Our regional plant protection service sends two-person crews to spray small, steep plots that tractors cannot reach.
We invite designs for a folding four-rotor spraying drone that carries its own tank, pump and nozzles.

1. Supply 500 a year. Arms, blades and nozzles must interchange between districts and be changed with hand tools.
2. The tank holds 10 litres, a payload of 10 kg.
3. Take-off mass is at most 25 kg. Ready to fly with its battery and an empty tank, the aircraft is at most 15 kg.
4. Each rotor gives up to 147 N for climb and gusts, and the airframe carries it.
5. It runs on the packs that we stock: 44.4 V, 16 Ah, 180 x 124 x 85 mm, 4 kg. One charge gives 0.18 h at an average of 3,000 W, with a fifth left in reserve.
6. In flight it is at most 2.0 m wide and 2.0 m long, over the rotor circles.
7. Folded and standing on its own gear, it fits our vehicle's bay of 950 x 950 mm, 700 mm high, with nothing taken off.
8. One person folds and opens it without tools or loose parts. Folded arms stay put when it is carried tilted by 30 degrees.
9. It sprays at least 4 litres a minute through standard flat-fan tips and does not drip after shut-off.
10. The crew drains the tank and cleans the strainer by hand.
11. It works in its own spray drift and is rinsed with water after each day.
12. It survives a 3 g landing at 25 kg and stands loaded on a 15 degree slope. Its nozzles stay at least 140 mm off level ground.
13. A nozzle that catches on a branch takes 80 N sideways without damage.

---

**What the numbers ask of each arm**

At 25 kg each rotor lifts 25 x 9.81 / 4 = 61 N in hover. Full thrust of 147 N is the arm's design load. A 3 g landing puts 25 x 9.81 x 3 / 4 = 184 N on each of four legs. The 15 kg left for aircraft and battery is tight, since the pack alone takes 4 kg.

**Rotor size against the 2 m limit**

I choose 762 mm rotors, 680 mm from the centre. Neighbours stand 962 mm apart, which leaves 200 mm between tips, and the aircraft is 962 + 762 = 1,724 mm wide. With the same gap, 914 mm rotors would need 2,028 mm. Rotors of 610 mm would fit easily, but ideal hover power rises as one over the diameter, so they need 25% more.

**Folding sideways, not down**

Arms that fold down would swing their nozzle rods inward. The nozzles reach 316 mm below the arm's axis, so from a hinge 432 mm out they would end 116 mm from the centre, inside the tank. I fold the arms sideways about vertical pins, and the rods stay upright.

A 90 degree fold leaves the motors about 1,120 mm across when the aircraft stands square in the bay, which is too wide. At 145 degrees, with the blades laid back along the arms, the whole is about 830 mm square.

**A joint that does not rely on its pin**

At the pin, full thrust bends the arm with 147 x 0.248 = 36 N m. If the pin carried that over its 16 mm lug, each end would see 2.3 kN, and any wear would show as droop at the motor. So the open arm is held by two overlapping half shells. A sleeve on an M45 x 3 thread draws its conical mouth over both. Five and a half turns free the arm, and the sleeve stays on it.

The pin guides the fold and carries the outer arm while it is unlocked. Two disc springs press the flanges of its bronze bushes and give about 2 N m of friction. An outer arm of about 1.5 kg needs at most 1.5 x 9.81 x 0.25 x sin 30 = 1.8 N m.

**Two thin plates for the centre**

At the outer root screws the moment is 147 x 0.537 = 79 N m. One 6 mm plate across the 66 mm root would see about 200 MPa, and weighs half as much again as two 2 mm plates. Two plates, 46 mm apart between their middles, turn the moment into 1.7 kN in their own planes. Four M4 screws clamp each plate to each root, and two dowels place it. The plates are laser-cut 6061.

The root changes from a 66 x 44 mm box to a 35 mm round. At 2,000 a year I die-cast it in A380, with walls of about 2 mm and a rib in each corner for the screws. Where it enters the hinge, the bending is 54 N m on 1,670 mm3, or 32 MPa. The outer tube is 7075, 35 x 1.2 mm, and sees 32 MPa at the hinge's end. Stiffness governs: I estimate 2.4 mm of rise at the rotor and a first frequency of 34 Hz.

Carbon laminate would be lighter throughout. I drew metal for its tapped seats, cast transitions and arms that interchange, but its mass breaks the 15 kg limit, so that choice can't stand.

**Motor and blades**

The propeller needs about 2.1 N m in hover at 25 kg and 4.8 N m at 147 N and 4,400 rpm. A direct-drive outrunner rated at 2.4 N m, with a 5 N m peak, covers both and keeps gears out of the spray. Wound for 100 rpm per volt, it would reach 4,400 rpm under load only with about 47 V at the pack. At 44.4 V it would reach about 4,140 rpm, which gives 147 x (4140/4400)² = 130 N. I have it wound for 115, so that 47 x 100 / 115 = 40.9 V is enough. At 147 N it then draws 4.8 / 0.083 = 58 A, just within the 60 A of the arm and motor plugs. The 4.8 N m is an estimate, so the current must be measured before the plugs are settled. A full pack at 12 x 4.2 = 50.4 V would drive it on to about 147 x (50.4 / 40.9)² = 223 N, so the speed controllers hold it to 4,400 rpm.

Thrust passes from the hub through the rotor cap to the shaft's head, then through a washer and screw to the lower of two 6901 bearings. Twelve channels under the closed cap pull air up through the base and past the coils.

The blades are injection moulded in PA6-GF30 round brass eyes. At full speed each pulls about 2.3 kN. Beside the eye that is 2,300 / (6 x 10 + 10 x 5.6) = 20 MPa on average, with an estimated peak of 70 MPa where the bosses meet the neck. The hub and a strap, both 7075, hold each pivot bolt at both ends.

**Liquid and battery on one centre**

With the battery ahead of the tank, the tank would have to sit behind the centre to balance it, and the centre of gravity would move forward as the tank empties. I set the pack in a bay in the tank's top instead, so both lie near the rotors' centre. The tank is rotation moulded in HDPE, which gives a closed hollow with the bay, ledges and baffles in one piece. Two hangers and four leg brackets carry it.

A suction filter under the sump has a bowl that unscrews by hand, which also drains the tank. The bought pump is rated at 5 l/min, which it must give at 3.5 bar. It feeds eight 015 tips, two under each motor, which pass about 4.7 l/min at 3 bar. Each twin head has an anti-drip valve.

**Landing gear**

The legs are 20 x 1 mm 6061 tubes, splayed 19 degrees to skids 556 mm apart. Without a tie, a 3 g landing would bend each leg at its socket with up to 184 x 0.15 = 28 N m. A cross brace near the skids takes about 140 N of pull instead and leaves the legs mostly in compression. Twenty alike moulded halves make the ten tube joints.

**Leads and hoses through the fold**

Two 12 AWG leads and a signal lead run inside each arm. Three loose turns in the root pay out 85 mm, and the fold takes 65. The arm plugs are rated at 60 A. The main plug takes 150 A, and 300 A for 10 s. It is also the only isolator, so the crew must pull it before touching a rotor. It sits inside the ring of rotors, so the speed controllers also start locked, and the crew release them and, after landing, lock them again by radio from outside it. Every controller, spares included, is set to this lock and to the limit of 4,400 rpm, and tried, before it goes into a pod. Hoses of 12, 8 and 6 mm run outside, and the last enters the nozzle rod.

The speed controllers and power module are potted, the pump is sealed, and the distribution board is varnished once its leads are soldered on.

**Building and mending it**

Each arm is built complete, then screwed to the bottom plate. Leg sockets, the dressed tank, legs and skids follow, then wiring, top plate and canopy. Brackets and hangers stay loose until the legs are bolted, because the tank's fixing points scatter by 1.5 mm. The pump's foot pattern must be agreed with its supplier before the tank's mould is cut.

The root is bonded to the inner half of the hinge and the tube to the outer half, so each pair is changed as one. The pod clamp's M3 screws are limited to 0.6 N m, because more strains the cast ears.

**Check against the brief**

- Interchange and hand tools: met. Arms locate on dowels, and blades, nozzles and arms come off with screws. An arm needs the canopy and top plate off first. Supply of 500 a year isn't shown: the makers must first confirm their output.
- Tank of 10 litres: to be measured by filling. My estimate is too near 10 litres to settle it, since air stays trapped beside the battery, above the filler's hole. The usable volume must be worked out before the mould is cut.
- Mass and the 10 kg payload: missed. I estimate 17.1 kg with leads and hoses, against 15. At 25 kg the crew may load only 7.9 litres. Plates, roots and tubes must go to carbon laminate after all, at a higher price, with metal inserts for the threads and glass cloth against the aluminium, which bare carbon corrodes in the wet. That sheds at most about 0.9 of the 2.1 kg; a weight list of the whole aircraft has to show where the rest comes off.
- 147 N at each rotor: to be tested. The motors need 40.9 V for it, which leaves 44.4 - 40.9 = 3.5 V for the pack's sag. All four at full thrust draw about 4 x 58 = 232 A, so the pack may have at most 3.5 / 232 = 0.015 ohm. The service must say whether its packs give that current and fit the main plug. The joint's strength, its sleeve's hold under vibration and the strength of wet blades are to be tested too.
- Endurance: 44.4 x 16 x 0.8 / 3,000 = 0.19 h, met at that load with about 5% to spare. Hover with a full load takes about 75 A, or 3.3 kW, so the average over an emptying tank is to be tested.
- Size in flight: met, 1.72 m each way against 2.0 m.
- Size folded: met, about 830 x 830 x 631 mm in a bay of 950 x 950 x 700 mm.
- Folding by hand: met. Holding at 30 degrees is to be tested, as the friction is only an estimate.
- Spray of 4 l/min: to be tested, with line losses and dripping. The tips' rating allows it, and the pump's does if it holds at 3.5 bar.
- Draining and cleaning by hand: met by the bowl, but no valve stands above it, so a full tank runs out over the hand. A shut-off valve must be added before release.
- Drift and rinsing: to be tested. The canopy is open round the arms, so the boards rely on their coatings.
- 3 g landing: to be tested. The skids' cushions lie outside the legs, so each skid bends with 184 x 0.122 = 22 N m on 270 mm3, or 83 MPa; the joints are the open question.
- Slope: met. With the centre of gravity about 0.36 m up and skids reaching 252 mm fore and aft, it tips near 35 degrees, not at 15.
- Nozzle clearance: met, 168 mm against 140.
- 80 N on a nozzle: to be tested. The rod sees about 112 MPa at its hose hole, under half of its yield, but the M10 stud above it is safe only while it is tight: loose, its 7.8 mm neck would see 22 N m, or about 470 MPa, so its tightening torque must be worked out. Pod and hinge are unproven.

**Still too heavy**

The model below is still 2.1 kg too heavy, with its plates, roots and tubes in metal. That and the missing shut-off valve above the filter bowl hold up its release to the crews.

design.py (build123d, millimetres) builds the pieces and their assembly, and ends with product, the parts list, where each made piece names the folder of its shop programs. Its other words: bodies: what moves as one, the first standing still; joins: how the copies of a body hold; joints: a tree, each at 0 in the pose drawn; stops: copies that meet at the end of a range; cables: drawn only; order: each copy with the way it comes from, and how far; show: about six seconds of the product at work; carries: the load of its use; yearly: how many are made in a year; spec: the ratings, loads, sizes and flows of such a product; drives: what moves each axis; tools: tool points with their payload; balances: it walks, flies, swims or balances. Part 1 of 4:

FILE: design.py
"""Folding spray quadcopter with a 10 litre tank."""

from functools import cache
from math import acos, atan2, cos, degrees, hypot, radians, sin, sqrt, tan

from build123d import *


# The arms lie along x and y. The airframe's own X points at the nose, 45 degrees from them, and its Y to the left.
HEADING = -45
ARM_Z = 484  # arm axes over the floor
ROTOR_R = 680  # centre to rotor axis
CLEAR = {3: 3.4, 4: 4.5, 5: 5.5, 6: 6.6}  # clearance holes
PITCH = {3: 0.5, 4: 0.7, 5: 0.8, 6: 1.0, 10: 1.5}
DRAFT = 1.0
EDGE_BREAK = 0.3  # where hands meet the rims of the bottom plate and the motor bases
CROSS_HOLE, KEY_HOLE = 4.1, 3.1  # close holes for the M4 and M3 screws that pin tubes

PLATE_T, PLATE_GAP = 2, 44
DECK_LOW = ARM_Z - PLATE_GAP / 2  # top of the bottom plate
BELLY = DECK_LOW - PLATE_T
ROOF = DECK_LOW + PLATE_GAP + PLATE_T  # top of the top plate
BOTTOM_FLAT, BOTTOM_ARM, BOTTOM_CORNER = 153, 164, 15  # centre to the long edges, and to the edges at the arms
TOP_FLAT, TOP_ARM = 140, 152
SEAL_W, SEAL_T, SEAL_END = 10, 7, 38  # foam under the canopy's rim; it ends so far from each arm's axis, and water drains there
HATCH_FLAT, HATCH_ARM = 70, 78  # opening in the top plate
PILLAR_AF, PILLAR_TAP, PILLAR_CHAMFER = 7, 10, 0.8  # hexagon bar
# Four M4 screws clamp each plate on each root, and two dowels place it. At 147 N a plate takes 1.7 kN, and friction holds 2.6
ROOT_SCREW_OUT, ROOT_SCREW_Y = 143, 22  # the outer pair, along and across the arm
ROOT_SCREW_IN, DOWEL_X, DOWEL_D, DOWEL_L, DOWEL_HOLE = 98, 120, 4, 8, 4.05
MAST_R, MAST_Y, MAST_H, MAST_EAR = 171, 10, 107, 34  # antenna, on the rear right arm's side
MAST_STUD, STUD_HOLE, MAST_FOOT_T = 12, 3, 2.5  # two M3 self-clinching studs set its compass to the nose
LEAD_HOLES, LEAD_HOLE_D = [(104, 22), (104, -22)], 12  # battery leads
SIGNAL_HOLES = [(104, 0), (-24, -130)]  # for camera and aerial, and for the antenna
LOOM_HOLE, LOOM_HOLE_D = (-108, -8), 20  # pump and sensor leads
POST_X, POST_Y, POST_D = 122, 34, 12  # canopy posts
RAIL_L, RAIL_W, RAIL_T = 92, 24, 6  # each pair stands in a rail that is cemented under the roof
HOSE_TEES = [(-76, 12, -90), (0, 66, 180), (0, -66, 0)]  # place, and the turn of each tee

# Distribution board and avionics deck
BOARD_L, BOARD_W, BOARD_T, BOARD_CUT = 124, 104, 2, 10
BOARD_LIFT, DECK_LIFT = 8, 20
BOARD_Z = DECK_LOW + BOARD_LIFT
BOARD_HOLES = [(x, y) for x in (36, -36) for y in (20, -20)]
XT60_AT, XT60_PITCH = 39, 7.2  # one socket on each diagonal
XT30_X, XT30_Y, XT30_PITCH = -53, 13, 5
LEAD_PAD_X, LEAD_PAD_Y, LEAD_PAD_D = 51, 10, 6
AVIONICS_L, AVIONICS_W, AVIONICS_T = 84, 52, 2
AVIONICS_Z = BOARD_Z + BOARD_T + DECK_LIFT
CONTROLLER, MODULE, RECEIVER = (62, 44, 16), (30, 54, 14), (28, 46, 12)
MODULE_X = 98

# Canopy
CANOPY_FLAT, CANOPY_ARM, CANOPY_CORNER = 150, 161, 12
CANOPY_Z, CANOPY_H, CANOPY_WALL, CANOPY_DRAFT, CANOPY_EDGE = 467, 81, 1.7, 3, 6
LIP_W, LIP_H, SKIRT = 2, 2.5, 4
PANEL_HALF, PANEL_DEEP = 52, 3  # recessed panels in the long walls; the fore and aft ones run on over the roof
CHANNEL_DEEP, WING_Y, WING_X, WING_DEEP = 1.5, 83, 72, 3.5
NOTCH_W, NOTCH_H, NOTCH_DEEP = 70, 52, 12
CAMERA_Z, CAMERA = 506, 22
LAMP_Z, LAMP_W, LAMP_OUT, LAMP_H, LAMP_WALL, LAMP_SCREW = 522, 98, 34, 20, 2, 26
PAD_T = 1  # rubber under the lamp and the camera keeps the spray out

# Root, hinge and tube let the rotor rise 2.4 mm at 147 N, and the arm rings at about 34 Hz
TUBE_D, TUBE_WALL = 35, 1.2
ROOT_START, ROOT_FLARE, ROOT_NECK, ROOT_END = 92, 166, 300, 372
# x, half width, half height, corner radius
ROOT_ROWS = [(ROOT_FLARE, 33, 22, 5), (178, 32.5, 21.8, 8), (194, 30, 21.2, 12), (214, 25.3, 20.2, 15), (238, 21, 19, 16.5), (268, 18.8, 18.2, 17), (ROOT_NECK, 17.9, 17.9, 17.1)]
ROOT_ROOM = [(ROOT_START, 31.6, 20.7, 3.8), (ROOT_FLARE, 30.8, 19.9, 3.6), (178, 30.4, 19.7, 6.2), (194, 28.2, 19.3, 10.3), (214, 23.6, 18.5, 13.3), (238, 19.3, 17.3, 14.8),
             (268, 17, 16.4, 15.2), (ROOT_NECK, 15.8, 15.8, 15)]
SPIGOT_BORE, CORE_DRAFT = 30.6, 0.6
RIB_Y, RIB_Z, RIB_END = 18.8, 16, 240  # a rib in each corner takes the plates' screws and dowels
FORK_END, FORK_HALF, FORK_MOUTH = 124, 9, 14  # the root's end is forked round a pillar

# Fold joint. The thread is M45 x 3; it and the two half shells lie under the sleeve
SOCKET_D, SOCKET_BORE, JOINT_BORE = 41, TUBE_D + 0.1, 33
INNER_START, THREAD_START, THREAD_END, LAP, CONE_END, COLLAR_START, COLLAR_END, OUTER_END = 312, 374, 395, 401, 418, 424, 441, 457
THREAD_D, THREAD_PITCH, RELIEF_D, CONE_D, NECK_D, COLLAR_D = 45, 3, 41, 47.6, 44, 54
LAP_PLAY = 0.3
WINDOW_X, WINDOW_L, WINDOW_W, WINDOW_R = 346, 36, 14, 5.5
INNER_SCREW, OUTER_SCREW = 320, 449
BAND_D, BAND_L = 46, 12  # a ring under the root's screws keeps the sleeve on the arm
PIN_X, PIN_Y, PIN_D = (COLLAR_START + COLLAR_END) / 2, 26, 6
BUSH_D, BUSH_L, BUSH_FLANGE, BUSH_FLANGE_T = 8, 6, 12, 1
HINGE_DISC, HINGE_SQUEEZE = (12.5, 6.2, 0.7, 0.3), 0.2  # DIN 2093 A: outside, bore, thickness, cone
LUG_R, LUG_T, FORK_FLOOR, EAR_HALF, EAR_R, EAR_FOOT, FORK_R = 6.5, 16, 7, 15, 6, 16, 4.2
FORK_LOW = -LUG_T / 2 - BUSH_FLANGE_T
FORK_HIGH = -FORK_LOW + 2 * HINGE_DISC[2] + HINGE_DISC[3] - HINGE_SQUEEZE
COLLAR_NOTCHES, NOTCH_STEP, COLLAR_NOTCH_DEEP = 7, 30, 1
HEEL_FROM, HEEL_TO, FOLD = 5, 7.5, 145  # the heel's flat, along the fork's floor from the pin
SLEEVE_START, SLEEVE_D, NOSE_D, NOSE_L = 372, 55, 50, 7
TAKE_UP = 2.5  # the sleeve can run on so far before its thread or its nose meets anything, so that only its cone draws tight
SLEEVE_END, SLEEVE_BORE = CONE_END - TAKE_UP, THREAD_D + 0.2  # the bore between thread and cone clears the thread's crests
FLUTES, FLUTE_START, FLUTE_DEEP, FLUTE_FLAT, FLUTE_R = 10, 380, 1.3, 3, 5
FREE_TURNS = 5.5  # the sleeve frees the arm after so many turns, leaves its thread after 7, and then slides back to the band
SLEEVE_TRAVEL = SLEEVE_START - INNER_SCREW - BAND_L / 2
TUBE_START, TUBE_END = 428, 632
TIES = (304, 465)

# Motor pod, about the rotor axis
SPLIT = 0.5  # half the clamp's slit
POD_R, POD_FOOT_R, POD_DEEP, POD_WALL = 44, 38, 32, 2.5
POD_FLOOR_T = 4.5
CLAMP_START, CLAMP_R, CLAMP_EAR = -86, 21.5, 7.5
CLAMP_SCREWS = [(x, y) for x in (-73, -62) for y in (25, -25)]  # M3, tightened to 0.6 N m
CLAMP_RIM, CLAMP_FLARE = 4.5, 30  # each ear stands so far round its screws, and its ends flare toward the barrel
CLAMP_BLEND = 3  # between the ears and the barrel
KEY_SCREW_X, CAP_DIMPLES = -68, (-78.5, -57.5)
MOTOR_SCREW_R = 31
ESC_SCREW_Y = 27
DRAIN_R, DRAIN_HOLE, DRAIN_ANGLES = 30, 7.5, (10, 70, 110, 170)  # eight holes in the floor let water out and the motor's air in
ROD_BOSS_D, ROD_BOSS_H, ROD_STUD, ROD_STUD_L = 20, 10, 10, 14

# Motor
MOTOR_D, MOTOR_H, MOTOR_TOP_D = 88, 34, 81
BASE_T, PILOT_D, PILOT_H = 4, 82, 1.5
RIM_RELIEF = 0.3  # the base bears on the pod's four screw bosses alone, and its rim stands clear
STEM_D, STEM_TOP, SEAT_D, SEAT_TOP = 32, 26, 38, 9
BEARING_BORE, BEARING_D, BEARING_W, BEARING_RING = 12, 24, 6, 15.8  # 6901
BEARING_SEAT = BEARING_D - 0.01  # the lower bearing takes the thrust: fit M7, with retaining compound for when it is hot
SLIDING_SEAT, WAVE_GAP = BEARING_D + 0.02, 1.4  # the upper one slides in fit G7, on a wave washer of 40 N
STEM_BORE, PHASE_HOLE_R, PHASE_HOLE_D = 21, 26, 10
STATOR_D, STACK_Z, STACK_H, SLOTS, MAGNETS = 81, 7.5, 20, 36, 42
RING_Z, RING_TOP, RING_BORE, MAGNET_BORE = 6, 30, 85, 82
CAP_SPIGOT, CAP_WEB, CAP_BOSS_D, CAP_RIM_D = 2, 2.5, 40, 81
# Cooling: the vanes between the cap's channels draw air up through the base and drive it down between the coils, out under the ring
VENT_R, VENT_HOLE, VENT_ANGLES = 24, 9, (22.5, 67.5, 112.5)
CHANNELS, CHANNEL_W, VANE_D, COIL_ROOM = 12, 9, 61, 30.8
SHAFT_HEAD_D, SHAFT_HEAD_H, SHAFT_PILOT_D, SHAFT_PILOT_H = 15, 2, 10, 4

HUB_PCD, HUB_T, HUB_W, HUB_LOBE = 31, 8, 22, 6
PIVOT_R, PIVOT_BUSH, BUSH_BORE, EYE_R, EYE_T, FRICTION_T = 39, 8, 6.1, 14, 10, 1.5
EYE_D, EYE_BORE = 12, 8.1
STRAP_T, STRAP_W, STRAP_SLOT_X, STRAP_SLOT_L, STRAP_SLOT_W, STRAP_HOLE = 3, 15, 18, 19, 4.5, 7
EYE_BOSS, NECK_T, EYE_END, NECK_RUN, EYE_TIP_T = 18, 5.6, 36, 10, 2.6  # the flat neck runs out into the aerofoil
BOSS_BLEND = 2  # at the foot of the eye's bosses
BLADE_DISC, BLADE_SQUEEZE = (16, 8.2, 0.4, 0.5), 0.3  # DIN 2093 C: 145 N, and 0.3 N m of friction
BLADE_GRIP = EYE_T + 2 * FRICTION_T + BLADE_DISC[2] + BLADE_DISC[3] - BLADE_SQUEEZE  # the bolt seats on the bush
# distance from the pivot; leading and trailing edge across; their heights; thickness
BLADE_ROWS = [(12, 9.5, -9.5, 0, 0, 3.6), (24, 12.5, -14, 0.5, -1.5, 4.2), (38, 15, -21, 1.8, -6.5, 5.5), (56, 17.5, -28.5, 3.6, -12, 5.5), (78, 19.5, -33, 4.8, -14, 5.3), (104, 20.5, -34, 5, -12.5, 5),
              (140, 21, -31, 4.8, -9.8, 4.6), (180, 20, -27, 4.3, -7.2, 4), (220, 18, -22.5, 3.6, -5.1, 3.4), (280, 14, -15.5, 2.6, -3, 2.6), (342, 8, -8, 1.3, -1.4, 1.9)]
TIP_R = 12
BLADE_SWING = (-128, 154)  # an anticlockwise blade folds back to a hub screw, and forward to the other blade's eye
TRAIL_T, CAMBER = 0.9, 0.055  # with the 3 degrees that a blade untwists: 147 N and 4.8 N m at 4400 rpm; 65 N and 2.2 N m in hover, at 2750 rpm
HUB_ANGLES = [72, -81, -88, 83]
BLADE_ANGLES = [(1, 9), (-2, 1), (-5, -4), (-1, 5)]  # each blade to its hub

# Nozzles
ROD_D, ROD_WALL, ROD_END = 16, 1, -232
ROD_SOCKET_L, ROD_SEAT = 60, 48
ROD_HOLE_Z, ROD_HOLE_D, ROD_HOLE_LEAN = -182, 8, 45  # the hose goes in here, and down inside the rod
NOZZLE_TURNS = [-8, 0, 200, 20]  # each is aimed by hand and held by its pinch collar
VALVE_Z, FORK_Z, FORK_ANGLE, FORK_L = -21, -44, 35, 28
COUPLERS = [(586, -121, 38, 522), (606, -127, 38, 532), (621, -131, 38, 540), (606, -127, 38, 532)]  # along the arm, height, slope, and where the hose leaves the tube

# Landing gear
LEG_D, LEG_WALL, LEG_BORE, LEG_LEAD_D, SPLAY = 20, 1, 20.1, 22, 19
LEG_X, SKID_Y, SKID_L = 66, 278, 504
CUSHION_D, CUSHION_BORE, CUSHION_L = 40, 19.4, 132  # the foam grips its tube
SKID_Z = CUSHION_D / 2
LEG_SPAN = (BELLY - SKID_Z) / cos(radians(SPLAY))  # along the leg, from the bottom plate to the skid's axis
LEG_Y = SKID_Y - (BELLY - SKID_Z) * tan(radians(SPLAY))
BRACE_UP = 50  # along the leg, from the skid
BRACE_Y, BRACE_Z = SKID_Y - BRACE_UP * sin(radians(SPLAY)), SKID_Z + BRACE_UP * cos(radians(SPLAY))
TEE_WALL, TEE_HALF, TEE_BRANCH, TEE_SCREW, TEE_SLIT, TEE_WEB, TEE_BOSS_H = 2.5, 14, 30, 17.5, 0.5, 3, 9.5
TEE_BORE, TEE_CLEAR, TEE_PILOT = LEG_D - 0.05, 3.8, 2.8
PEG_D, PEG_H, PEG_HOLE, BRANCH_PEG = 4, 1.8, 4.2, 10  # two pegs in each half lock the through tube, and the branch so far from its end
BARREL_D, BARREL_L, FLANGE_T, FLANGE_R, FLANGE_EAR, LEG_BOLT = 27, 42, 4, 15.5, 7, 27
PILLAR_IN = LEG_X * sqrt(2)  # the pillar on each arm's axis takes the leg socket's toe
SOCKET_EAR = ((ROOT_SCREW_OUT - ROOT_SCREW_Y) / sqrt(2) - LEG_X, LEG_Y - (ROOT_SCREW_OUT + ROOT_SCREW_Y) / sqrt(2))
SOCKET_HOLES = [SOCKET_EAR, (-SOCKET_EAR[0], SOCKET_EAR[1]), (0, LEG_Y - LEG_X)]
BRACKET_L, BRACKET_BOLT = 24, 13

# Tank: height, half width, front, back, corner cut
TANK_ROWS = [(200, 100, 134, -124, 44), (234, 138, 170, -153, 56), (290, 141, 173, -156, 58), (316, 139, 166, -152, 57), (368, 129, 112, -128, 40)]
TANK_WALL, TANK_EDGE, RECESS_EDGE = 2.5, 14, 6
TANK_FLOOR, TANK_PARTING, TANK_TOP = TANK_ROWS[0][0], TANK_ROWS[2][0], TANK_ROWS[-1][0]
BAY_Z, BAY_HALF = 332, 73
LEDGE_Z, LEDGE_Y, LEDGE_HALF, LEDGE_SCREW = 310, 117, 15, 127
PROW_X, PROW_HALF, PROW_LOW, PROW_TOP = 188, 58, 224, 306
FILLER_X, FILLER_R, FILLER_LOW, FILLER_TOP = -206, 61, 242, 326
NECK_OD, NECK_TOP, NECK_BORE, NECK_PITCH, NECK_WALL, NECK_FLANGE, NECK_FLANGE_T = 100, 350, 86, 3, 4.3, 106, 3
FILLER_HOLE = NECK_OD - 2
SUMP_X, SUMP_R, SUMP_Z, DRAIN_D = -68, 44, 186, 20
BAFFLE_Y, BAFFLE_L, BAFFLE_W, BAFFLE_TOP = 66, 130, 16, 246
INSERT_D, INSERT_L = 5, 8  # M4 brass inserts
TANK_INSERT_D = 10  # the tank's are wider than the holes over them, so that each screw clamps metal on metal
FLOAT_HOLE, WASHER_T = 7, 1.6  # wide holes under heavy washers take up 1.5 mm a side of the moulding's scatter
CLINCH_HOLE = 5.4  # for the M4 nuts in the hangers
BRACKET_DOWN = (BELLY - LEDGE_Z) / cos(radians(SPLAY))
BRACKET_REACH = LEG_Y + BRACKET_DOWN * sin(radians(SPLAY)) - LEDGE_SCREW
HANGER_Y, HANGER_T, HANGER_W, HANGER_FOOT, HANGER_LEG, HANGER_BEND, HANGER_SCREW, HANGER_HOLE = 98, 2, 20, 44, 20, 2, 14, 12
LID_D, LID_H, LID_WALL, LID_RIBS, LID_BORE, VENT_D = 106, 22, 3, 24, 96.5, 8
LID_LEAD, LID_LEAD_D = 4, NECK_OD + 0.6  # the cap's mouth is bored out, so that its thread stays 3 mm off the end of the neck's
GASKET_D, GASKET_T, GASKET_SEAT = 97, 3, 1.2  # a little wider than its seat, so that it stays in the cap
SQUEEZE, FOAM_SQUEEZE = 0.2, 0.3  # of the flat rubber seals, and of the cap's closed-cell foam, which takes 125 N or 3 N m
TRAY_X, TRAY_L, TRAY_W, TRAY_T, TRAY_PAD = -18, 220, 140, 2, 4  # battery plate
TRAY_Z = BAY_Z + TRAY_PAD
BATTERY, STRAP_X, BAND_W, BAND_T = (180, 124, 85), 52, 20, 1.5
STOP_D, STOP_H, STOP_SEAT = 20, 12, 3.4  # four rubber stops hold the pack fore and aft and cover the plate's screws
TRAY_HOLES = [(s * (BATTERY[0] + STOP_D) / 2, y) for s in (1, -1) for y in (50, -50)]
PUMP_X, PUMP_Z = -12, TANK_FLOOR - 28
PUMP_HOLES = [(x, y) for x in (18, 78) for y in (32, -32)]  # its foot is ordered with wide holes, like all that is screwed to the tank
PLUG_AT, METER_AT = (202, -68, 302), (-9, -154, 168)
FEED_AT = (-96, 158, 290)  # the reducer in the hose that rises to the tees

UP = (Align.CENTER, Align.CENTER, Align.MIN)
DOWN = (Align.CENTER, Align.CENTER, Align.MAX)
SQUARE = Plane.XY.rotated((SPLAY, 0, 0))  # the level plane, seen from a leg


def turned(points, axis=Axis.Z):
    """A solid of revolution from (radius, place along the axis) points."""
    with BuildPart() as part:
        with BuildSketch(Plane.XZ if axis == Axis.Z else Plane.XY):
            Polygon(*(points if axis == Axis.Z else [(a, r) for r, a in points]), align=None)
        revolve(axis=axis)
    return part.part


def spun(point, angle):
    a = radians(angle)
    return point[0] * cos(a) - point[1] * sin(a), point[0] * sin(a) + point[1] * cos(a)


def even(rows, count):
    """Rows at even steps of their first value, on smooth curves through the given ones."""
    rates = [[(v - u) / (b[0] - a[0]) for u, v in zip(a, b)] for a, b in zip(rows, rows[1:])]
    slopes = [rates[0], *([2 * p * q / (p + q) if p * q > 0 else 0 for p, q in zip(a, b)] for a, b in zip(rates, rates[1:])), rates[-1]]
    out = []
    for i in range(count):
        s = rows[0][0] + (rows[-1][0] - rows[0][0]) * i / (count - 1)
        k = max(j for j in range(len(rows) - 1) if rows[j][0] <= s)
        h = rows[k + 1][0] - rows[k][0]
        t = (s - rows[k][0]) / h
        out.append([(1 + 2 * t) * (1 - t) ** 2 * a + t * (1 - t) ** 2 * h * p + t * t * (3 - 2 * t) * b + t * t * (t - 1) * h * q for a, b, p, q in zip(rows[k], rows[k + 1], slopes[k], slopes[k + 1])])
    return out


def octagon(flat, arm, radius):
    """Long edges square to X and Y, short ones square to the arms."""
    side = arm * sqrt(2) - flat
    with BuildSketch() as outline:
        Polygon(*[spun((flat, y), a) for a in range(0, 360, 90) for y in (-side, side)], align=None)
        fillet(outline.vertices(), radius)
    return outline.sketch


# ---------------------------------------------------------------- centre body

ROOT_SCREWS = [(x, y) for x in (ROOT_SCREW_IN, ROOT_SCREW_OUT) for y in (ROOT_SCREW_Y, -ROOT_SCREW_Y)]
ROOT_DOWELS = [(DOWEL_X, y) for y in (ROOT_SCREW_Y, -ROOT_SCREW_Y)]
PLATE_SCREWS, PLATE_DOWELS, TOE_PILLARS = ([spun(p, 90 * k - HEADING) for k in range(4) for p in points] for points in (ROOT_SCREWS, ROOT_DOWELS, [(PILLAR_IN, 0)]))
FREE_PILLARS = [(x * (LEG_X - SOCKET_EAR[0]), y * (LEG_Y - SOCKET_EAR[1])) for x in (1, -1) for y in (1, -1)]
PILLARS = TOE_PILLARS + FREE_PILLARS
POSTS = [(x, y) for x in (POST_X, -POST_X) for y in (POST_Y, -POST_Y)]
HANGER_TOPS = [(x, s * (HANGER_Y - HANGER_HOLE)) for s in (1, -1) for x in (HANGER_SCREW, -HANGER_SCREW)]
HANGER_FEET = [(x, s * (HANGER_Y + HANGER_T + HANGER_HOLE)) for s in (1, -1) for x in (HANGER_SCREW, -HANGER_SCREW)]
TEE_SCREWS = [(x + spun((11, 11), a)[0], y + spun((11, 11), a)[1]) for x, y, a in HOSE_TEES]
MAST_AT = spun((MAST_R, -MAST_Y), 180 - HEADING)
MAST_FOOT = [spun((0, y), -HEADING) for y in (MAST_STUD, -MAST_STUD)]
MAST_STUDS = [(MAST_AT[0] + x, MAST_AT[1] + y) for x, y in MAST_FOOT]


def make_bottom_plate(machined=True):
    with BuildPart() as plate:
        with BuildSketch():
            add(octagon(BOTTOM_FLAT, BOTTOM_ARM, BOTTOM_CORNER))
        extrude(amount=PLATE_T)
        if machined:
            chamfer(plate.faces().filter_by(Plane.XY).edges(), EDGE_BREAK)
        with Locations(*PLATE_SCREWS, *PILLARS, *POSTS, *HANGER_TOPS):
            Hole(CLEAR[4] / 2)
        with Locations(*BOARD_HOLES, *TEE_SCREWS):
            Hole(CLEAR[3] / 2)
        with Locations(*LEAD_HOLES, *SIGNAL_HOLES):
            Hole(LEAD_HOLE_D / 2)
        with Locations(LOOM_HOLE):
            Hole(LOOM_HOLE_D / 2)
        if machined:
            with Locations(*PLATE_DOWELS):
                Hole(DOWEL_HOLE / 2)
    return plate.part


def make_top_plate(drilled=True):
    with BuildPart() as plate:
        with BuildSketch() as outline:
            add(octagon(TOP_FLAT, TOP_ARM, 6))
            with Locations(MAST_AT):  # ear for the antenna
                with Locations(Rot(0, 0, 180 - HEADING) * Pos(-15, 0)):
                    SlotCenterToCenter(30, MAST_EAR)
            fillet([v for v in outline.vertices() if 20 < hypot(v.X - MAST_AT[0], v.Y - MAST_AT[1]) < 30], 4)
            add(octagon(HATCH_FLAT, HATCH_ARM, 10), mode=Mode.SUBTRACT)
        extrude(amount=PLATE_T)
        with Locations(*PLATE_SCREWS, *PILLARS):
            Hole(CLEAR[4] / 2)
        with Locations(*POSTS):
            Hole(POST_D / 2 + 0.5)
        if drilled:
            with Locations(*PLATE_DOWELS):
                Hole(DOWEL_HOLE / 2)
            with Locations(*MAST_STUDS):
                Hole(STUD_HOLE / 2)
    return plate.part


def seal_edge(inset):
    """The corners of one edge of a rim seal, each with its radius if it has one."""
    flat, arm = BOTTOM_FLAT - inset, BOTTOM_ARM - inset
    half = [spun((arm, -SEAL_END), 45), (flat, arm * sqrt(2) - flat, BOTTOM_CORNER - inset)]
    return half + [(x, -y, *radius) for x, y, *radius in half[::-1]]


SEAL_OUTLINE = seal_edge(0)[::-1] + seal_edge(SEAL_W)


def make_rim_seal():
    with BuildPart() as seal:
        with BuildSketch() as outline:
            Polygon(*[p[:2] for p in SEAL_OUTLINE], align=None)
            for x, y, radius in (p for p in SEAL_OUTLINE if len(p) == 3):
                fillet(outline.vertices().sort_by_distance((x, y, 0))[0], radius)
        extrude(amount=SEAL_T)
    return seal.part


PILLAR_ROUND = 1.2 * PILLAR_AF  # just over the hexagon's corners


def make_pillar():
    with BuildPart() as pillar:
        Cylinder(PILLAR_ROUND / 2, PLATE_GAP, align=UP)
        chamfer(pillar.edges().filter_by(GeomType.CIRCLE), PILLAR_CHAMFER)
        with BuildSketch():
            RegularPolygon(PILLAR_AF / 2, 6, major_radius=False)
        extrude(amount=PLATE_GAP, mode=Mode.INTERSECT)
        with Locations(Plane.XY.offset(PLATE_GAP), Plane(origin=(0, 0, 0), z_dir=(0, 0, -1))):
            Cylinder(2, PILLAR_TAP, align=DOWN, mode=Mode.SUBTRACT)  # M4
            Cylinder(1.65, PILLAR_TAP + 2, align=DOWN, mode=Mode.SUBTRACT)
    return pillar.part


def make_avionics_deck():
    with BuildPart() as deck:
        with BuildSketch():
            RectangleRounded(AVIONICS_L, AVIONICS_W, 5)
        extrude(amount=AVIONICS_T)
        with Locations(*BOARD_HOLES):
            Hole(CLEAR[3] / 2)
    return deck.part


XT60_PLACES = [(*spun((XT60_AT * sqrt(2), 0), 90 * k - HEADING), 90 * k - HEADING + 90) for k in range(4)]
XT30_PLACES = [(XT30_X, y, 90) for y in (XT30_Y, -XT30_Y)]


def poles(places, pitch):
    return [(x + spun((s * pitch / 2, 0), a)[0], y + spun((s * pitch / 2, 0), a)[1]) for x, y, a in places for s in (-1, 1)]


BOARD_OUTLINE = [(sx * x, sy * y) for sx, sy in ((1, 1), (-1, 1), (-1, -1), (1, -1))
                 for x, y in [(BOARD_L / 2, BOARD_W / 2 - BOARD_CUT), (BOARD_L / 2 - BOARD_CUT, BOARD_W / 2)][::sx * sy]]


def make_distribution_board():
    with BuildPart() as board:
        with BuildSketch():
            Polygon(*BOARD_OUTLINE, align=None)
        extrude(amount=BOARD_T)
        with Locations(*BOARD_HOLES):
            Hole(1.6)
        with Locations(*poles(XT60_PLACES, XT60_PITCH)):
            Hole(2.25)
        with Locations(*poles(XT30_PLACES, XT30_PITCH)):
            Hole(0.9)
        with Locations((LEAD_PAD_X, LEAD_PAD_Y), (LEAD_PAD_X, -LEAD_PAD_Y)):
            Hole(LEAD_PAD_D / 2)
    return board.part


@cache
def canopy_core():
    """The canopy's faceted body less its edge radius."""
    inset = CANOPY_EDGE
    top, lean = CANOPY_H - inset, tan(radians(CANOPY_DRAFT))
    with BuildPart() as core:
        extrude(octagon(CANOPY_FLAT - inset, CANOPY_ARM - inset, CANOPY_CORNER - inset), amount=top, taper=CANOPY_DRAFT)
        half = PANEL_HALF + 0.4 * inset
        for angle in range(0, 360, 90):  # wall panels
            wall = Plane(origin=(CANOPY_FLAT - PANEL_DEEP - inset, 0, 0), x_dir=(1, 0, lean), z_dir=(-lean, 0, 1))
            with BuildSketch(Plane(Rot(0, 0, angle) * wall.location).offset(-5)):
                Polygon((0, -half + PANEL_DEEP), (10, -half + PANEL_DEEP - 10), (10, half - PANEL_DEEP + 10), (0, half - PANEL_DEEP), align=None)
            extrude(amount=CANOPY_H + 10, mode=Mode.SUBTRACT)
        with BuildSketch(Plane.YZ):  # channel along the roof
            floor = top - CHANNEL_DEEP
            Polygon((9 - half, floor), (half - 9, floor), (half - 3, floor + 3), (3 - half, floor + 3), align=None)
        extrude(amount=CANOPY_FLAT, both=True, mode=Mode.SUBTRACT)
        for side in (0, 180):  # lowered wings
            with BuildSketch(Plane.XY.offset(top - WING_DEEP).rotated((0, 0, side))):
                y = WING_Y + WING_DEEP / 2 - 0.5 * inset
                Polygon((-WING_X, y), (WING_X, y), (WING_X + 100, y + 55), (WING_X + 100, 180), (-WING_X - 100, 180), (-WING_X - 100, y + 55), align=None)
            extrude(amount=WING_DEEP + 1, taper=-40, mode=Mode.SUBTRACT)
    return core.part


def canopy_lip(w):
    """A bead that stiffens the rim."""
    out = LIP_W - w + SKIRT * tan(radians(CANOPY_DRAFT))
    with BuildPart() as lip:
        extrude(Pos(0, 0, -SKIRT) * octagon(CANOPY_FLAT + out, CANOPY_ARM + out, CANOPY_CORNER + out), amount=SKIRT + LIP_H - 0.4 * w, taper=CANOPY_DRAFT)
        extrude(lip.faces().sort_by(Axis.Z)[-1], amount=LIP_W + PANEL_DEEP + 1, taper=45)
    return lip.part


@cache
def canopy_form(w):
    """The canopy's outside; set in by its wall w, the forming tool, which runs on below the rim."""
    with BuildPart() as form:
        add(canopy_core().solid().offset_3d(None, CANOPY_EDGE - w))
        split(bisect_by=Plane.XY.offset(1))
        add(canopy_lip(w))
    return form.part


def canopy_wall(z, angle):
    """A place on the outside of the fore or aft panel, its Z outward and its Y up."""
    lean = tan(radians(CANOPY_DRAFT))
    return Rot(0, 0, angle) * Plane(origin=(CANOPY_FLAT - PANEL_DEEP - (z - CANOPY_Z) * lean, 0, z - CANOPY_Z), x_dir=(0, 1, 0), z_dir=(1, 0, lean)).location


CAMERA_SEAT, LAMP_SEAT = canopy_wall(CAMERA_Z, 0), canopy_wall(LAMP_Z, 180)
LAMP_LEAD = (-14, 0)
LAMP_GASKET_HOLES = [((LAMP_SCREW, 0), CLEAR[3]), ((-LAMP_SCREW, 0), CLEAR[3]), (LAMP_LEAD, 6)]
CANOPY_HOLES = [(CAMERA_SEAT, CLEAR[3]), *((LAMP_SEAT * Pos(*at), d) for at, d in LAMP_GASKET_HOLES)]


def make_canopy():
    with BuildPart() as canopy:
        add(canopy_form(0))
        add(canopy_form(CANOPY_WALL), mode=Mode.SUBTRACT)
        split(bisect_by=Plane.XY)
        with PolarLocations(CANOPY_ARM, 4, 45):
            Box(2 * NOTCH_DEEP, NOTCH_W, 2 * NOTCH_H, mode=Mode.SUBTRACT)
        for place, d in CANOPY_HOLES:
            with Locations(place):
                Cylinder(d / 2, 10, mode=Mode.SUBTRACT)
    return canopy.part


POST_L = round(CANOPY_Z + CANOPY_H - CHANNEL_DEEP - CANOPY_WALL - DECK_LOW, 1)


def make_canopy_post():
    with BuildPart() as post:
        Cylinder(POST_D / 2, POST_L, align=UP)
        chamfer(post.edges().group_by(Axis.Z)[0], 1)
        Cylinder(INSERT_D / 2, INSERT_L + 2, align=UP, mode=Mode.SUBTRACT)
    return post.part


RAIL_HOLE = POST_D + 0.1


def make_post_rail():
    with BuildPart() as rail:
        with BuildSketch():
            RectangleRounded(RAIL_W, RAIL_L, 5)
        extrude(amount=RAIL_T)
        with Locations((0, POST_Y), (0, -POST_Y)):
            Hole(RAIL_HOLE / 2)
    return rail.part


def lamp_form(inset):
    half, out = LAMP_W / 2 - inset, LAMP_OUT - inset
    with BuildPart() as form:
        with BuildSketch(Plane.XZ):
            with BuildLine():
                Polyline((half - 6, out * 0.62), (half, 0), (-half, 0), (6 - half, out * 0.62))
                ThreePointArc((6 - half, out * 0.62), (0, out), (half - 6, out * 0.62))
            make_face()
        extrude(amount=LAMP_H, both=True)
        fillet(form.edges().filter_by(Axis.Y).group_by(Axis.Z)[-1], 12 - inset)
        with BuildSketch(Plane.YZ):
            Polygon((-LAMP_H / 2 + inset, 0), (LAMP_H / 2 - inset, 0), (LAMP_H / 2 - inset - 2, 50), (-LAMP_H / 2 + inset + 2, 50), align=None)
        extrude(amount=LAMP_W, both=True, mode=Mode.INTERSECT)
    return form.part


LAMP_WINDOW = 10


def make_lamp_housing():
    with BuildPart() as housing:
        add(lamp_form(0))
        add(lamp_form(LAMP_WALL), mode=Mode.SUBTRACT)
        with Locations((LAMP_SCREW, 0), (-LAMP_SCREW, 0)):
            Cone(2.7, 3.1, LAMP_OUT - 5.6, align=UP)
            Cone(1.2, 1.05, 12, align=UP, mode=Mode.SUBTRACT)
        with Locations((0, 0, LAMP_OUT - 6)):
            Cylinder(LAMP_WINDOW / 2, 10, align=UP, mode=Mode.SUBTRACT)
    return housing.part


def make_lamp_gasket():
    with BuildPart() as gasket:
        Box(LAMP_W, LAMP_H, PAD_T, align=UP)
        for at, d in LAMP_GASKET_HOLES:
            with Locations(at):
                Hole(d / 2)
    return gasket.part


# ---------------------------------------------------------------- arms, along X from the aircraft's centre

def root_section(x, half_w, half_h, radius):
    """A rounded rectangle whose sides lean in from its middle, for draft."""
    lean = radians(DRAFT)
    rise = half_h - radius + radius * sin(lean)
    wide = half_w - rise * tan(lean)
    flat = wide - radius * cos(lean)
    edges = []
    for y, z in ((1, 1), (-1, 1), (-1, -1), (1, -1)):
        a, b, c = Vector(x, y * half_w, 0), Vector(x, y * wide, z * rise), Vector(x, y * flat, z * half_h)
        mid = Vector(x, y * (flat + radius * sqrt(0.5)), z * (half_h - radius + radius * sqrt(0.5)))
        if y == z:
            edges += [Edge.make_line(a, b), Edge.make_three_point_arc(b, mid, c), Edge.make_line(c, Vector(x, -c.Y, c.Z))]
        else:
            edges += [Edge.make_three_point_arc(c, mid, b), Edge.make_line(b, a)]
    return Face(Wire(edges))


@cache
def root_outside():
    with BuildPart() as root:
        loft([root_section(*row) for row in even(ROOT_ROWS, 13)])
        extrude(root_section(*ROOT_ROWS[0]), amount=ROOT_FLARE - ROOT_START, dir=(-1, 0, 0))
        add(turned([(0, ROOT_NECK), (TUBE_D / 2, ROOT_NECK), (TUBE_D / 2, ROOT_END - 0.5), (TUBE_D / 2 - 0.5, ROOT_END), (0, ROOT_END)], Axis.X))
    return root.part


@cache
def root_room():
    """The hollow from the open end to the neck, with the fork, less the four ribs."""
    grow = (RIB_END - ROOT_START) * tan(radians(CORE_DRAFT))
    with BuildPart() as ribs:
        for x, more in ((ROOT_START, 0), (RIB_END, grow)):
            with BuildSketch(Plane.YZ.offset(x)), Locations((RIB_Y - more, RIB_Z - more)):
                RectangleRounded(20, 12, 1, align=(Align.MIN, Align.MIN))
        loft()
        mirror(about=Plane.XY)
        mirror(about=Plane.XZ)
    with BuildPart() as room:
        loft([root_section(*row) for row in (ROOT_ROOM[0], *even(ROOT_ROOM[1:], 13))], ruled=True)
        add(ribs.part, mode=Mode.SUBTRACT)
        with BuildSketch() as fork:
            Polygon((ROOT_START, -FORK_MOUTH), (FORK_END, -FORK_HALF), (FORK_END, FORK_HALF), (ROOT_START, FORK_MOUTH), align=None)
            fillet(fork.vertices().group_by(Axis.X)[-1], FORK_HALF - 2)
        extrude(amount=PLATE_GAP / 2 + 2, both=True)
    return room.part


def spigot_room(end=ROOT_END):
    return turned([(0, ROOT_NECK), (SPIGOT_BORE / 2, ROOT_NECK), (SPIGOT_BORE / 2 + (end - ROOT_NECK) * tan(radians(CORE_DRAFT)), end), (0, end)], Axis.X)


def make_arm_root():
    with BuildPart() as root:
        add(root_outside())
        add(root_room(), mode=Mode.SUBTRACT)
        add(spigot_room(), mode=Mode.SUBTRACT)
        with Locations(*ROOT_SCREWS):
            Hole(2)  # M4
        with Locations(*ROOT_DOWELS):
            Hole(DOWEL_D / 2)
        with BuildSketch(Plane.XZ), Locations((INNER_SCREW, 0)):
            Circle(KEY_HOLE / 2)
        extrude(amount=TUBE_D, both=True, mode=Mode.SUBTRACT)
    return root.part


LUG_BACK = CONE_END + 1
LUG_FRONT, LUG_FOOT, LUG_BLEND = PIN_Y - LUG_R, TUBE_START - LAP_PLAY, 1  # the lug's foot reaches into the collar, for a throat of 10 x 16


def lug_outline():
    """The inner half's lug, seen along the pin. The heel's flat lies on the fork's floor when the arm is folded."""
    def from_pin(point, angle):
        x, y = spun(point, FOLD - 90 + angle)
        return PIN_X + x, PIN_Y + y
    nose = from_pin((LUG_R, 0), degrees(atan2(HEEL_FROM, FORK_FLOOR) - acos(LUG_R / hypot(HEEL_FROM, FORK_FLOOR))))
    with BuildSketch() as outline:
        with BuildLine():
            Polyline(nose, from_pin((FORK_FLOOR, HEEL_FROM), 0), from_pin((FORK_FLOOR, HEEL_TO), 0), (LUG_BACK, PIN_Y + 2), (LUG_BACK, TUBE_D / 4), (LUG_FOOT, TUBE_D / 4),
                     (LUG_FOOT, LUG_FRONT), (PIN_X, LUG_FRONT))
            ThreePointArc((PIN_X, LUG_FRONT), (PIN_X + LUG_R, PIN_Y), nose)
        make_face()
        fillet(outline.vertices().sort_by_distance((LUG_FOOT, LUG_FRONT, 0))[0], LUG_BLEND)
    return outline.sketch


LUG_ROOT_R = 3.5
INNER_OUTSIDE = [(SOCKET_D / 2 - 0.6, INNER_START), (SOCKET_D / 2, INNER_START + 0.6), (SOCKET_D / 2, THREAD_START), (THREAD_D / 2, THREAD_START + 2), (THREAD_D / 2, THREAD_END),
                 (RELIEF_D / 2, THREAD_END), (RELIEF_D / 2, LAP - 1), (THREAD_D / 2, LAP - 1), (THREAD_D / 2, LAP), (CONE_D / 2, CONE_END)]
LUG_RAMP = [(CONE_D / 2, CONE_END), (CONE_D / 2 + LUG_BLEND, LUG_BACK)]  # blends the cone into the lug's back
INNER_INSIDE = [(SOCKET_BORE / 2 + 0.5, INNER_START), (SOCKET_BORE / 2, INNER_START + 0.5), (SOCKET_BORE / 2, ROOT_END), (JOINT_BORE / 2, ROOT_END), (JOINT_BORE / 2, LUG_FOOT + LUG_BLEND)]


def tongue_end():
    """The end of the inner half seen along the arm: the neck, and the lug blended into it."""
    with BuildSketch() as outline:
        Circle(NECK_D / 2)
        Rectangle(40, LUG_T, align=(Align.MIN, Align.CENTER))
        fillet([v for v in outline.vertices() if 15 < v.X < 30], LUG_ROOT_R)
    return outline.sketch


def make_inner_hinge():
    with BuildPart() as half:
        add(turned([(0, INNER_START), *INNER_OUTSIDE, (0, CONE_END)], Axis.X))
        with BuildSketch(Plane.YZ.offset(CONE_END)):
            add(tongue_end())
            with Locations((PIN_Y + 1, 0)):
                Rectangle(20, 2 * LUG_T, align=(Align.MIN, Align.CENTER), mode=Mode.SUBTRACT)
        extrude(amount=COLLAR_START - LAP_PLAY - CONE_END)
        add(turned([*LUG_RAMP, (COLLAR_D, LUG_BACK), (COLLAR_D, CONE_END)], Axis.X), mode=Mode.SUBTRACT)
        extrude(lug_outline(), amount=LUG_T / 2, both=True)
        add(turned([(0, INNER_START), *INNER_INSIDE, (0, INNER_INSIDE[-1][1])], Axis.X), mode=Mode.SUBTRACT)
        with Locations((LAP, 0, 0)):  # the other half's shell lies here
            Box(40, 30, 60, align=(Align.MIN, Align.MAX, Align.CENTER), mode=Mode.SUBTRACT)
        for plane in (Plane.XY, Plane.XZ):
            with BuildSketch(plane), Locations((WINDOW_X, 0)):
                RectangleRounded(WINDOW_L, WINDOW_W, WINDOW_R)
            extrude(amount=SOCKET_D, both=True, mode=Mode.SUBTRACT)
        with Locations((PIN_X, PIN_Y)):
            Hole(BUSH_D / 2)
        with BuildSketch(Plane.XZ), Locations((INNER_SCREW, 0)):
            Circle(1.5)  # M3
        extrude(amount=SOCKET_D, both=True, mode=Mode.SUBTRACT)
    return half.part


BAND_BORE = SOCKET_D + 0.1
BAND_OUTSIDE = [(BAND_D / 2 - 0.5, BAND_L / 2), (BAND_D / 2, BAND_L / 2 - 0.5), (BAND_D / 2, 0.5 - BAND_L / 2), (BAND_D / 2 - 0.5, -BAND_L / 2)]


def make_hinge_band():
    with BuildPart() as band:
        add(turned([(BAND_BORE / 2, BAND_L / 2), *BAND_OUTSIDE, (BAND_BORE / 2, -BAND_L / 2)], Axis.X))
        Cylinder(CLEAR[3] / 2, 2 * BAND_D, rotation=(90, 0, 0), mode=Mode.SUBTRACT)
    return band.part


def cone_r(x):
    return THREAD_D / 2 + (CONE_D - THREAD_D) / 2 * (x - LAP) / (CONE_END - LAP)


TAIL_OUTSIDE = [(cone_r(LAP + LAP_PLAY), LAP + LAP_PLAY), (CONE_D / 2, CONE_END), (CONE_D / 2, LUG_BACK), (NECK_D / 2, LUG_BACK), (NECK_D / 2, COLLAR_START)]
OUTER_SOCKET = [(SOCKET_D / 2, COLLAR_END), (SOCKET_D / 2, OUTER_END - 0.6), (SOCKET_D / 2 - 0.6, OUTER_END)]
OUTER_INSIDE = [(SOCKET_BORE / 2 + 0.5, OUTER_END), (SOCKET_BORE / 2, OUTER_END - 0.5), (SOCKET_BORE / 2, TUBE_START), (JOINT_BORE / 2, TUBE_START), (JOINT_BORE / 2, LAP + LAP_PLAY)]
EAR_TIP, FOOT_SLOT_END = PIN_Y + FORK_FLOOR, TUBE_START + 0.5


def collar_outline(notched=True):
    """The collar seen along the arm, with flats for the pin's head and nut."""
    with BuildSketch() as outline:
        Circle(COLLAR_D / 2)
        with Locations((EAR_FOOT, 0)):
            Rectangle(COLLAR_D, COLLAR_D, align=(Align.MIN, Align.CENTER), mode=Mode.SUBTRACT)
        Rectangle(EAR_TIP, 2 * EAR_HALF, align=(Align.MIN, Align.CENTER))
        fillet([v for v in outline.vertices() if abs(v.X - EAR_FOOT) < 0.01 and abs(abs(v.Y) - EAR_HALF) < 0.01], FORK_R)
        if notched:
            with PolarLocations(COLLAR_D / 2 - COLLAR_NOTCH_DEEP + FLUTE_R, COLLAR_NOTCHES, 90, COLLAR_NOTCHES * NOTCH_STEP):
                Circle(FLUTE_R, mode=Mode.SUBTRACT)
    return outline.sketch


def fork_outline():
    """The gap between the ears, on its floor. Its mouth flares, to lead the disc springs in."""
    mouth, throat, back = COLLAR_START - FORK_R - 2, COLLAR_START + 1.5, COLLAR_END + FORK_R + 0.5
    flare = (throat - mouth) * tan(radians(15))
    with BuildSketch(Plane.XZ.offset(FORK_FLOOR - PIN_Y)) as outline:
        Polygon((mouth, FORK_LOW - flare), (throat, FORK_LOW), (back, FORK_LOW), (back, FORK_HIGH), (throat, FORK_HIGH), (mouth, FORK_HIGH + flare), align=None)
        fillet([v for v in outline.vertices() if abs(v.X - throat) > 1], FORK_R)
    return outline.sketch


def foot_outline():
    """The slot in the collar for the lug's foot, seen along the arm."""
    with BuildSketch() as outline, Locations((JOINT_BORE / 2, 0)):
        RectangleRounded(4 * FORK_R, LUG_T + 1, FORK_R - 0.1)
    return outline.sketch


def make_outer_hinge():
    with BuildPart() as half:
        extrude(Plane.YZ.offset(COLLAR_START) * collar_outline(), amount=COLLAR_END - COLLAR_START, dir=(1, 0, 0))
        fillet(half.edges().filter_by(Axis.Z).group_by(Axis.Y)[-1], EAR_R)
        add(turned([(0, LAP + LAP_PLAY), *TAIL_OUTSIDE, (SOCKET_D / 2, COLLAR_START), *OUTER_SOCKET, (0, OUTER_END)], Axis.X))
        add(turned([(0, OUTER_END), *OUTER_INSIDE, (0, LAP + LAP_PLAY)], Axis.X), mode=Mode.SUBTRACT)
        with Locations((COLLAR_START, 0, 0)):  # the other half's shell lies here
            Box(40, 30, 60, align=(Align.MAX, Align.MIN, Align.CENTER), mode=Mode.SUBTRACT)
        extrude(fork_outline(), amount=20, dir=(0, 1, 0), mode=Mode.SUBTRACT)
        extrude(Plane.YZ.offset(COLLAR_START) * foot_outline(), amount=FOOT_SLOT_END - COLLAR_START, dir=(1, 0, 0), mode=Mode.SUBTRACT)
        with Locations((PIN_X, PIN_Y)):
            Hole(PIN_D / 2)
        with BuildSketch(Plane.XZ), Locations((OUTER_SCREW, 0)):
            Circle(1.5)  # M3
        extrude(amount=SOCKET_D, both=True, mode=Mode.SUBTRACT)
    return half.part


SLEEVE_OUTSIDE = [(NOSE_D / 2, SLEEVE_END), (SLEEVE_D / 2, SLEEVE_END - NOSE_L), (SLEEVE_D / 2, SLEEVE_START + 3), (SLEEVE_D / 2 - 2, SLEEVE_START)]
SLEEVE_CONE = LAP + (CONE_END - LAP) * (SLEEVE_BORE - THREAD_D) / (CONE_D - THREAD_D)
SLEEVE_INSIDE = [(cone_r(SLEEVE_END), SLEEVE_END), (SLEEVE_BORE / 2, SLEEVE_CONE), (SLEEVE_BORE / 2, LAP - 1 - TAKE_UP)]
FLUTE_AT = SLEEVE_D / 2 - FLUTE_DEEP + FLUTE_R

def make_lock_sleeve():
    with BuildPart() as sleeve:
        add(turned([*SLEEVE_OUTSIDE, (THREAD_D / 2, SLEEVE_START), (THREAD_D / 2, LAP - 1.1 - TAKE_UP), *SLEEVE_INSIDE[::-1]], Axis.X))
        with BuildSketch(Plane.YZ.offset(FLUTE_START)), PolarLocations(FLUTE_AT, FLUTES):
            SlotCenterToCenter(FLUTE_FLAT, 2 * FLUTE_R, rotation=90)
        extrude(amount=SLEEVE_END - FLUTE_START, mode=Mode.SUBTRACT)
    return sleeve.part


def make_arm_tube():
    with BuildPart() as tube:
        with BuildSketch(Plane.YZ.offset(TUBE_START)):
            Circle(TUBE_D / 2)
            Circle(TUBE_D / 2 - TUBE_WALL, mode=Mode.SUBTRACT)
        extrude(amount=TUBE_END - TUBE_START)
        with BuildSketch(Plane.XZ), Locations((OUTER_SCREW, 0)):
            Circle(KEY_HOLE / 2)
        extrude(amount=TUBE_D, both=True, mode=Mode.SUBTRACT)
        with Locations((ROTOR_R + KEY_SCREW_X, 0)):
            Cylinder(KEY_HOLE / 2, TUBE_D, align=UP, mode=Mode.SUBTRACT)
    return tube.part


# ---------------------------------------------------------------- pod, about the rotor axis at the height of the arm's axis

TUBE_STOP = TUBE_END - ROTOR_R
POD_FLOOR = -SPLIT - POD_DEEP
POD_BED = POD_FLOOR + POD_FLOOR_T  # the speed controller lies on it
MOTOR_SCREWS = [spun((MOTOR_SCREW_R, 0), a) for a in range(45, 360, 90)]
DRAINS = [spun((DRAIN_R, 0), s * a) for a in DRAIN_ANGLES for s in (1, -1)]


def teardrop(radius, neck, end, blend):
    """A circle that flows into a neck toward the tube."""
    with BuildSketch() as outline:
        Circle(radius)
        Rectangle(-end, 2 * neck, align=(Align.MAX, Align.CENTER))
        fillet([v for v in outline.vertices() if end + 1 < v.X < -1], blend)
    return outline.sketch


def clamp_ears(thickness, side):
    """Both ears of one half of the clamp, blended into its barrel."""
    (x0, y), (x1, _) = CLAMP_SCREWS[0], CLAMP_SCREWS[-1]
    with BuildPart() as ears:
        with BuildSketch(Plane.YZ.offset(CLAMP_START)) as section:
            Circle(CLAMP_R)
            Rectangle(3 * y, 2 * (SPLIT + thickness))
            fillet([v for v in section.vertices() if abs(v.X) < CLAMP_R], CLAMP_BLEND)
        extrude(amount=-CLAMP_START)
        with BuildSketch(Plane.XY.offset(side * SPLIT)) as outline, Locations(((x0 + x1) / 2, 0)):
            tip, foot = y + CLAMP_RIM, TUBE_D / 2 - 1
            half = (x1 - x0) / 2 + CLAMP_RIM * tan(radians(45 - CLAMP_FLARE / 2))
            wide = half + (tip - foot) * tan(radians(CLAMP_FLARE))
            ear = [(wide, foot), (half, tip), (-half, tip), (-wide, foot)]
            Polygon(*ear, *[spun(p, 180) for p in ear], align=None)
            fillet([v for v in outline.vertices() if abs(v.Y) > y], CLAMP_RIM)
        extrude(amount=side * (thickness + CLAMP_BLEND), taper=2, mode=Mode.INTERSECT)
    return ears.part


def half_barrel(radius, start, end, side):
    """Half of a round along the tube, beyond the slit, with draft on its ends."""
    lean = 30 * tan(radians(DRAFT))
    with BuildPart() as barrel:
        with BuildSketch(Plane.YZ.offset(start - 1)):
            Circle(radius)
        extrude(amount=end - start + 2)
        with BuildSketch(Plane.XZ):
            Polygon(*[(start, side * SPLIT), (end, side * SPLIT), (end - lean, side * 30), (start + lean, side * 30)][::side], align=None)
        extrude(amount=30, both=True, mode=Mode.INTERSECT)
    return barrel.part


@cache
def pod_outside():
    with BuildPart() as pod:
        loft([Pos(0, 0, -SPLIT) * teardrop(POD_R, CLAMP_R + 1, -62, 40), Pos(0, 0, POD_FLOOR) * teardrop(POD_FOOT_R, 8, -48, 12)])
        add(half_barrel(CLAMP_R, CLAMP_START, -42, -1))
        add(clamp_ears(CLAMP_EAR + 1.5, -1))
        with Locations((0, 0, POD_FLOOR)):
            Cone(ROD_BOSS_D / 2 - 0.3, ROD_BOSS_D / 2, ROD_BOSS_H, align=DOWN)
    return pod.part


@cache
def pod_room():
    floor = POD_BED
    with BuildPart() as room:
        loft([Pos(0, 0, -SPLIT) * teardrop(POD_R - POD_WALL, CLAMP_R - 2, -59, 41), Pos(0, 0, floor) * teardrop(POD_FOOT_R - 2, 6.5, -46.5, 13)])
        with BuildSketch(Plane.XZ):
            Polygon((-70, 0), (-70, floor), (TUBE_STOP + 1, floor), (TUBE_STOP, 0), align=None)
        extrude(amount=30, both=True, mode=Mode.SUBTRACT)
        with Locations(*[(*p, floor) for p in MOTOR_SCREWS]):
            Cone(5, 4.4, -SPLIT - PILOT_H - floor, align=UP, mode=Mode.SUBTRACT)
        with BuildSketch(Plane.XY.offset(floor)), PolarLocations(MOTOR_SCREW_R + 8, 4, 45):  # ribs tie the bosses to the wall
            Rectangle(10, 5)
        extrude(amount=POD_DEEP - POD_FLOOR_T - 4, taper=DRAFT, mode=Mode.SUBTRACT)
        add(trough(-1))
    return room.part


def trough(side):
    with BuildPart() as seat:
        with BuildSketch(Plane.YZ.offset(CLAMP_START - 10)):
            Circle(TUBE_D / 2)
        extrude(amount=50)
        with BuildSketch(Plane.XZ):
            end = TUBE_STOP + (1 if side > 0 else 2)
            Polygon(*[(CLAMP_START - 10, side * SPLIT), (end, side * SPLIT), (end - 1, side * 20), (CLAMP_START - 10, side * 20)][::side], align=None)
        extrude(amount=30, both=True, mode=Mode.INTERSECT)
    return seat.part


def make_motor_pod(cast=False):
    with BuildPart() as pod:
        add(pod_outside())
        add(pod_room(), mode=Mode.SUBTRACT)
        if not cast:
            Hole(ROD_STUD / 2)  # M10
            with Locations(*MOTOR_SCREWS):
                Hole(CLEAR[4] / 2)
            with Locations(*CLAMP_SCREWS, (0, ESC_SCREW_Y), (0, -ESC_SCREW_Y)):
                Hole(1.5)  # M3
            with Locations(*DRAINS):
                Hole(DRAIN_HOLE / 2)
    return pod.part


def make_pod_cap(cast=False):
    with BuildPart() as cap:
        add(half_barrel(CLAMP_R, CLAMP_START, -36, 1))
        extrude(Pos(0, 0, SPLIT) * teardrop(POD_R, CLAMP_R + 1, -62, 40), amount=3)
        add(clamp_ears(CLAMP_EAR, 1))
        Cone(POD_R + 0.6, POD_R + 1.2, 30, align=UP, mode=Mode.SUBTRACT)  # clears the motor
        with Locations((-40, 0, 0)):
            Box(100, 100, 60, align=(Align.MIN, Align.CENTER, Align.CENTER), mode=Mode.SUBTRACT)
        with BuildSketch(Plane.XY.offset(CLAMP_R - 1.2)), Locations(*[(x, 0) for x in CAP_DIMPLES]):
            RectangleRounded(9, 15, 3.5)
        extrude(amount=3, taper=-5, mode=Mode.SUBTRACT)
        with Locations((KEY_SCREW_X, 0, TUBE_D / 2 - 1)):
            Cone(4.2, 4, CLAMP_R - TUBE_D / 2 + 1.5, align=UP)
        add(trough(1), mode=Mode.SUBTRACT)
        if not cast:
            with Locations(*CLAMP_SCREWS):
                Hole(CLEAR[3] / 2)
            with Locations((KEY_SCREW_X, 0)):
                Hole(1.5)  # M3; its screw keys the tube
    return cap.part


ROD_BORE, STUD_RELIEF_D, STUD_RELIEF_L = ROD_D + 0.1, 7.8, 3
STUD = [(ROD_STUD / 2 - 1, ROD_STUD_L), (ROD_STUD / 2, ROD_STUD_L - 1), (ROD_STUD / 2, STUD_RELIEF_L)]


def make_rod_socket():
    r = ROD_BOSS_D / 2
    with BuildPart() as socket:
        add(turned([(0, ROD_STUD_L), *STUD, (STUD_RELIEF_D / 2, STUD_RELIEF_L), (STUD_RELIEF_D / 2, 0), (r, 0), (r, 0.5 - ROD_SOCKET_L), (r - 0.5, -ROD_SOCKET_L), (0, -ROD_SOCKET_L)]))
        with Locations((0, 0, -ROD_SOCKET_L)):
            Cylinder(ROD_BORE / 2, ROD_SEAT, align=UP, mode=Mode.SUBTRACT)
    return socket.part


ROD_TOP = POD_FLOOR - ROD_BOSS_H - ROD_SOCKET_L + ROD_SEAT


def tube(d, wall, length):
    with BuildPart() as part:
        Cylinder(d / 2, length, align=UP)
        Hole(d / 2 - wall)
    return part.part


ROD_HOLE = Location((-ROD_D / 2, 0, ROD_HOLE_Z - ROD_END), (0, -ROD_HOLE_LEAN, 0))  # its Z points out of the rod
ROD_HOLE_DEEP = 8


def make_nozzle_rod():
    with BuildPart() as rod:
        add(tube(ROD_D, ROD_WALL, ROD_TOP - ROD_END))
        with Locations(ROD_HOLE):
            Cylinder(ROD_HOLE_D / 2, 2 * ROD_HOLE_DEEP, mode=Mode.SUBTRACT)
    return rod.part


# ---------------------------------------------------------------- motor and propeller, from the top of the pod

BASE_OUTSIDE = [(STEM_D / 2 - 0.5, STEM_TOP), (STEM_D / 2, STEM_TOP - 0.5), (STEM_D / 2, SEAT_TOP), (SEAT_D / 2, SEAT_TOP), (SEAT_D / 2, BASE_T), (MOTOR_D / 2 - 0.4, BASE_T), (MOTOR_D / 2, BASE_T - 0.4),
                (MOTOR_D / 2, RIM_RELIEF + EDGE_BREAK), (MOTOR_D / 2 - EDGE_BREAK, RIM_RELIEF), (PILOT_D / 2, RIM_RELIEF), (PILOT_D / 2, 0.4 - PILOT_H), (PILOT_D / 2 - 0.4, -PILOT_H)]


def bearing_seat(d, mouth, floor):
    way = 1 if floor > mouth else -1
    return [(BEARING_D / 2 + 0.3, mouth), (d / 2, mouth + 0.3 * way), (d / 2, floor), (STEM_BORE / 2, floor)]


WAVE_Z = STEM_TOP - BEARING_W - WAVE_GAP
LOWER_SEAT, UPPER_SEAT = bearing_seat(BEARING_SEAT, -PILOT_H, BEARING_W - PILOT_H), bearing_seat(SLIDING_SEAT, STEM_TOP, WAVE_Z)
VENTS = [spun((VENT_R, 0), s * a) for a in VENT_ANGLES for s in (1, -1)]


def make_motor_base():
    with BuildPart() as base:
        add(turned(BASE_OUTSIDE + LOWER_SEAT + UPPER_SEAT[::-1]))
        with Locations(*MOTOR_SCREWS):
            Hole(2)  # M4
        with Locations((-PHASE_HOLE_R, 0)):
            Hole(PHASE_HOLE_D / 2)
        with Locations(*VENTS):
            Hole(VENT_HOLE / 2)
    return base.part


HUB_SCREWS = [spun((HUB_PCD / 2, 0), a) for a in range(45, 360, 90)]
CAP_UNDER = RING_TOP - CAP_SPIGOT
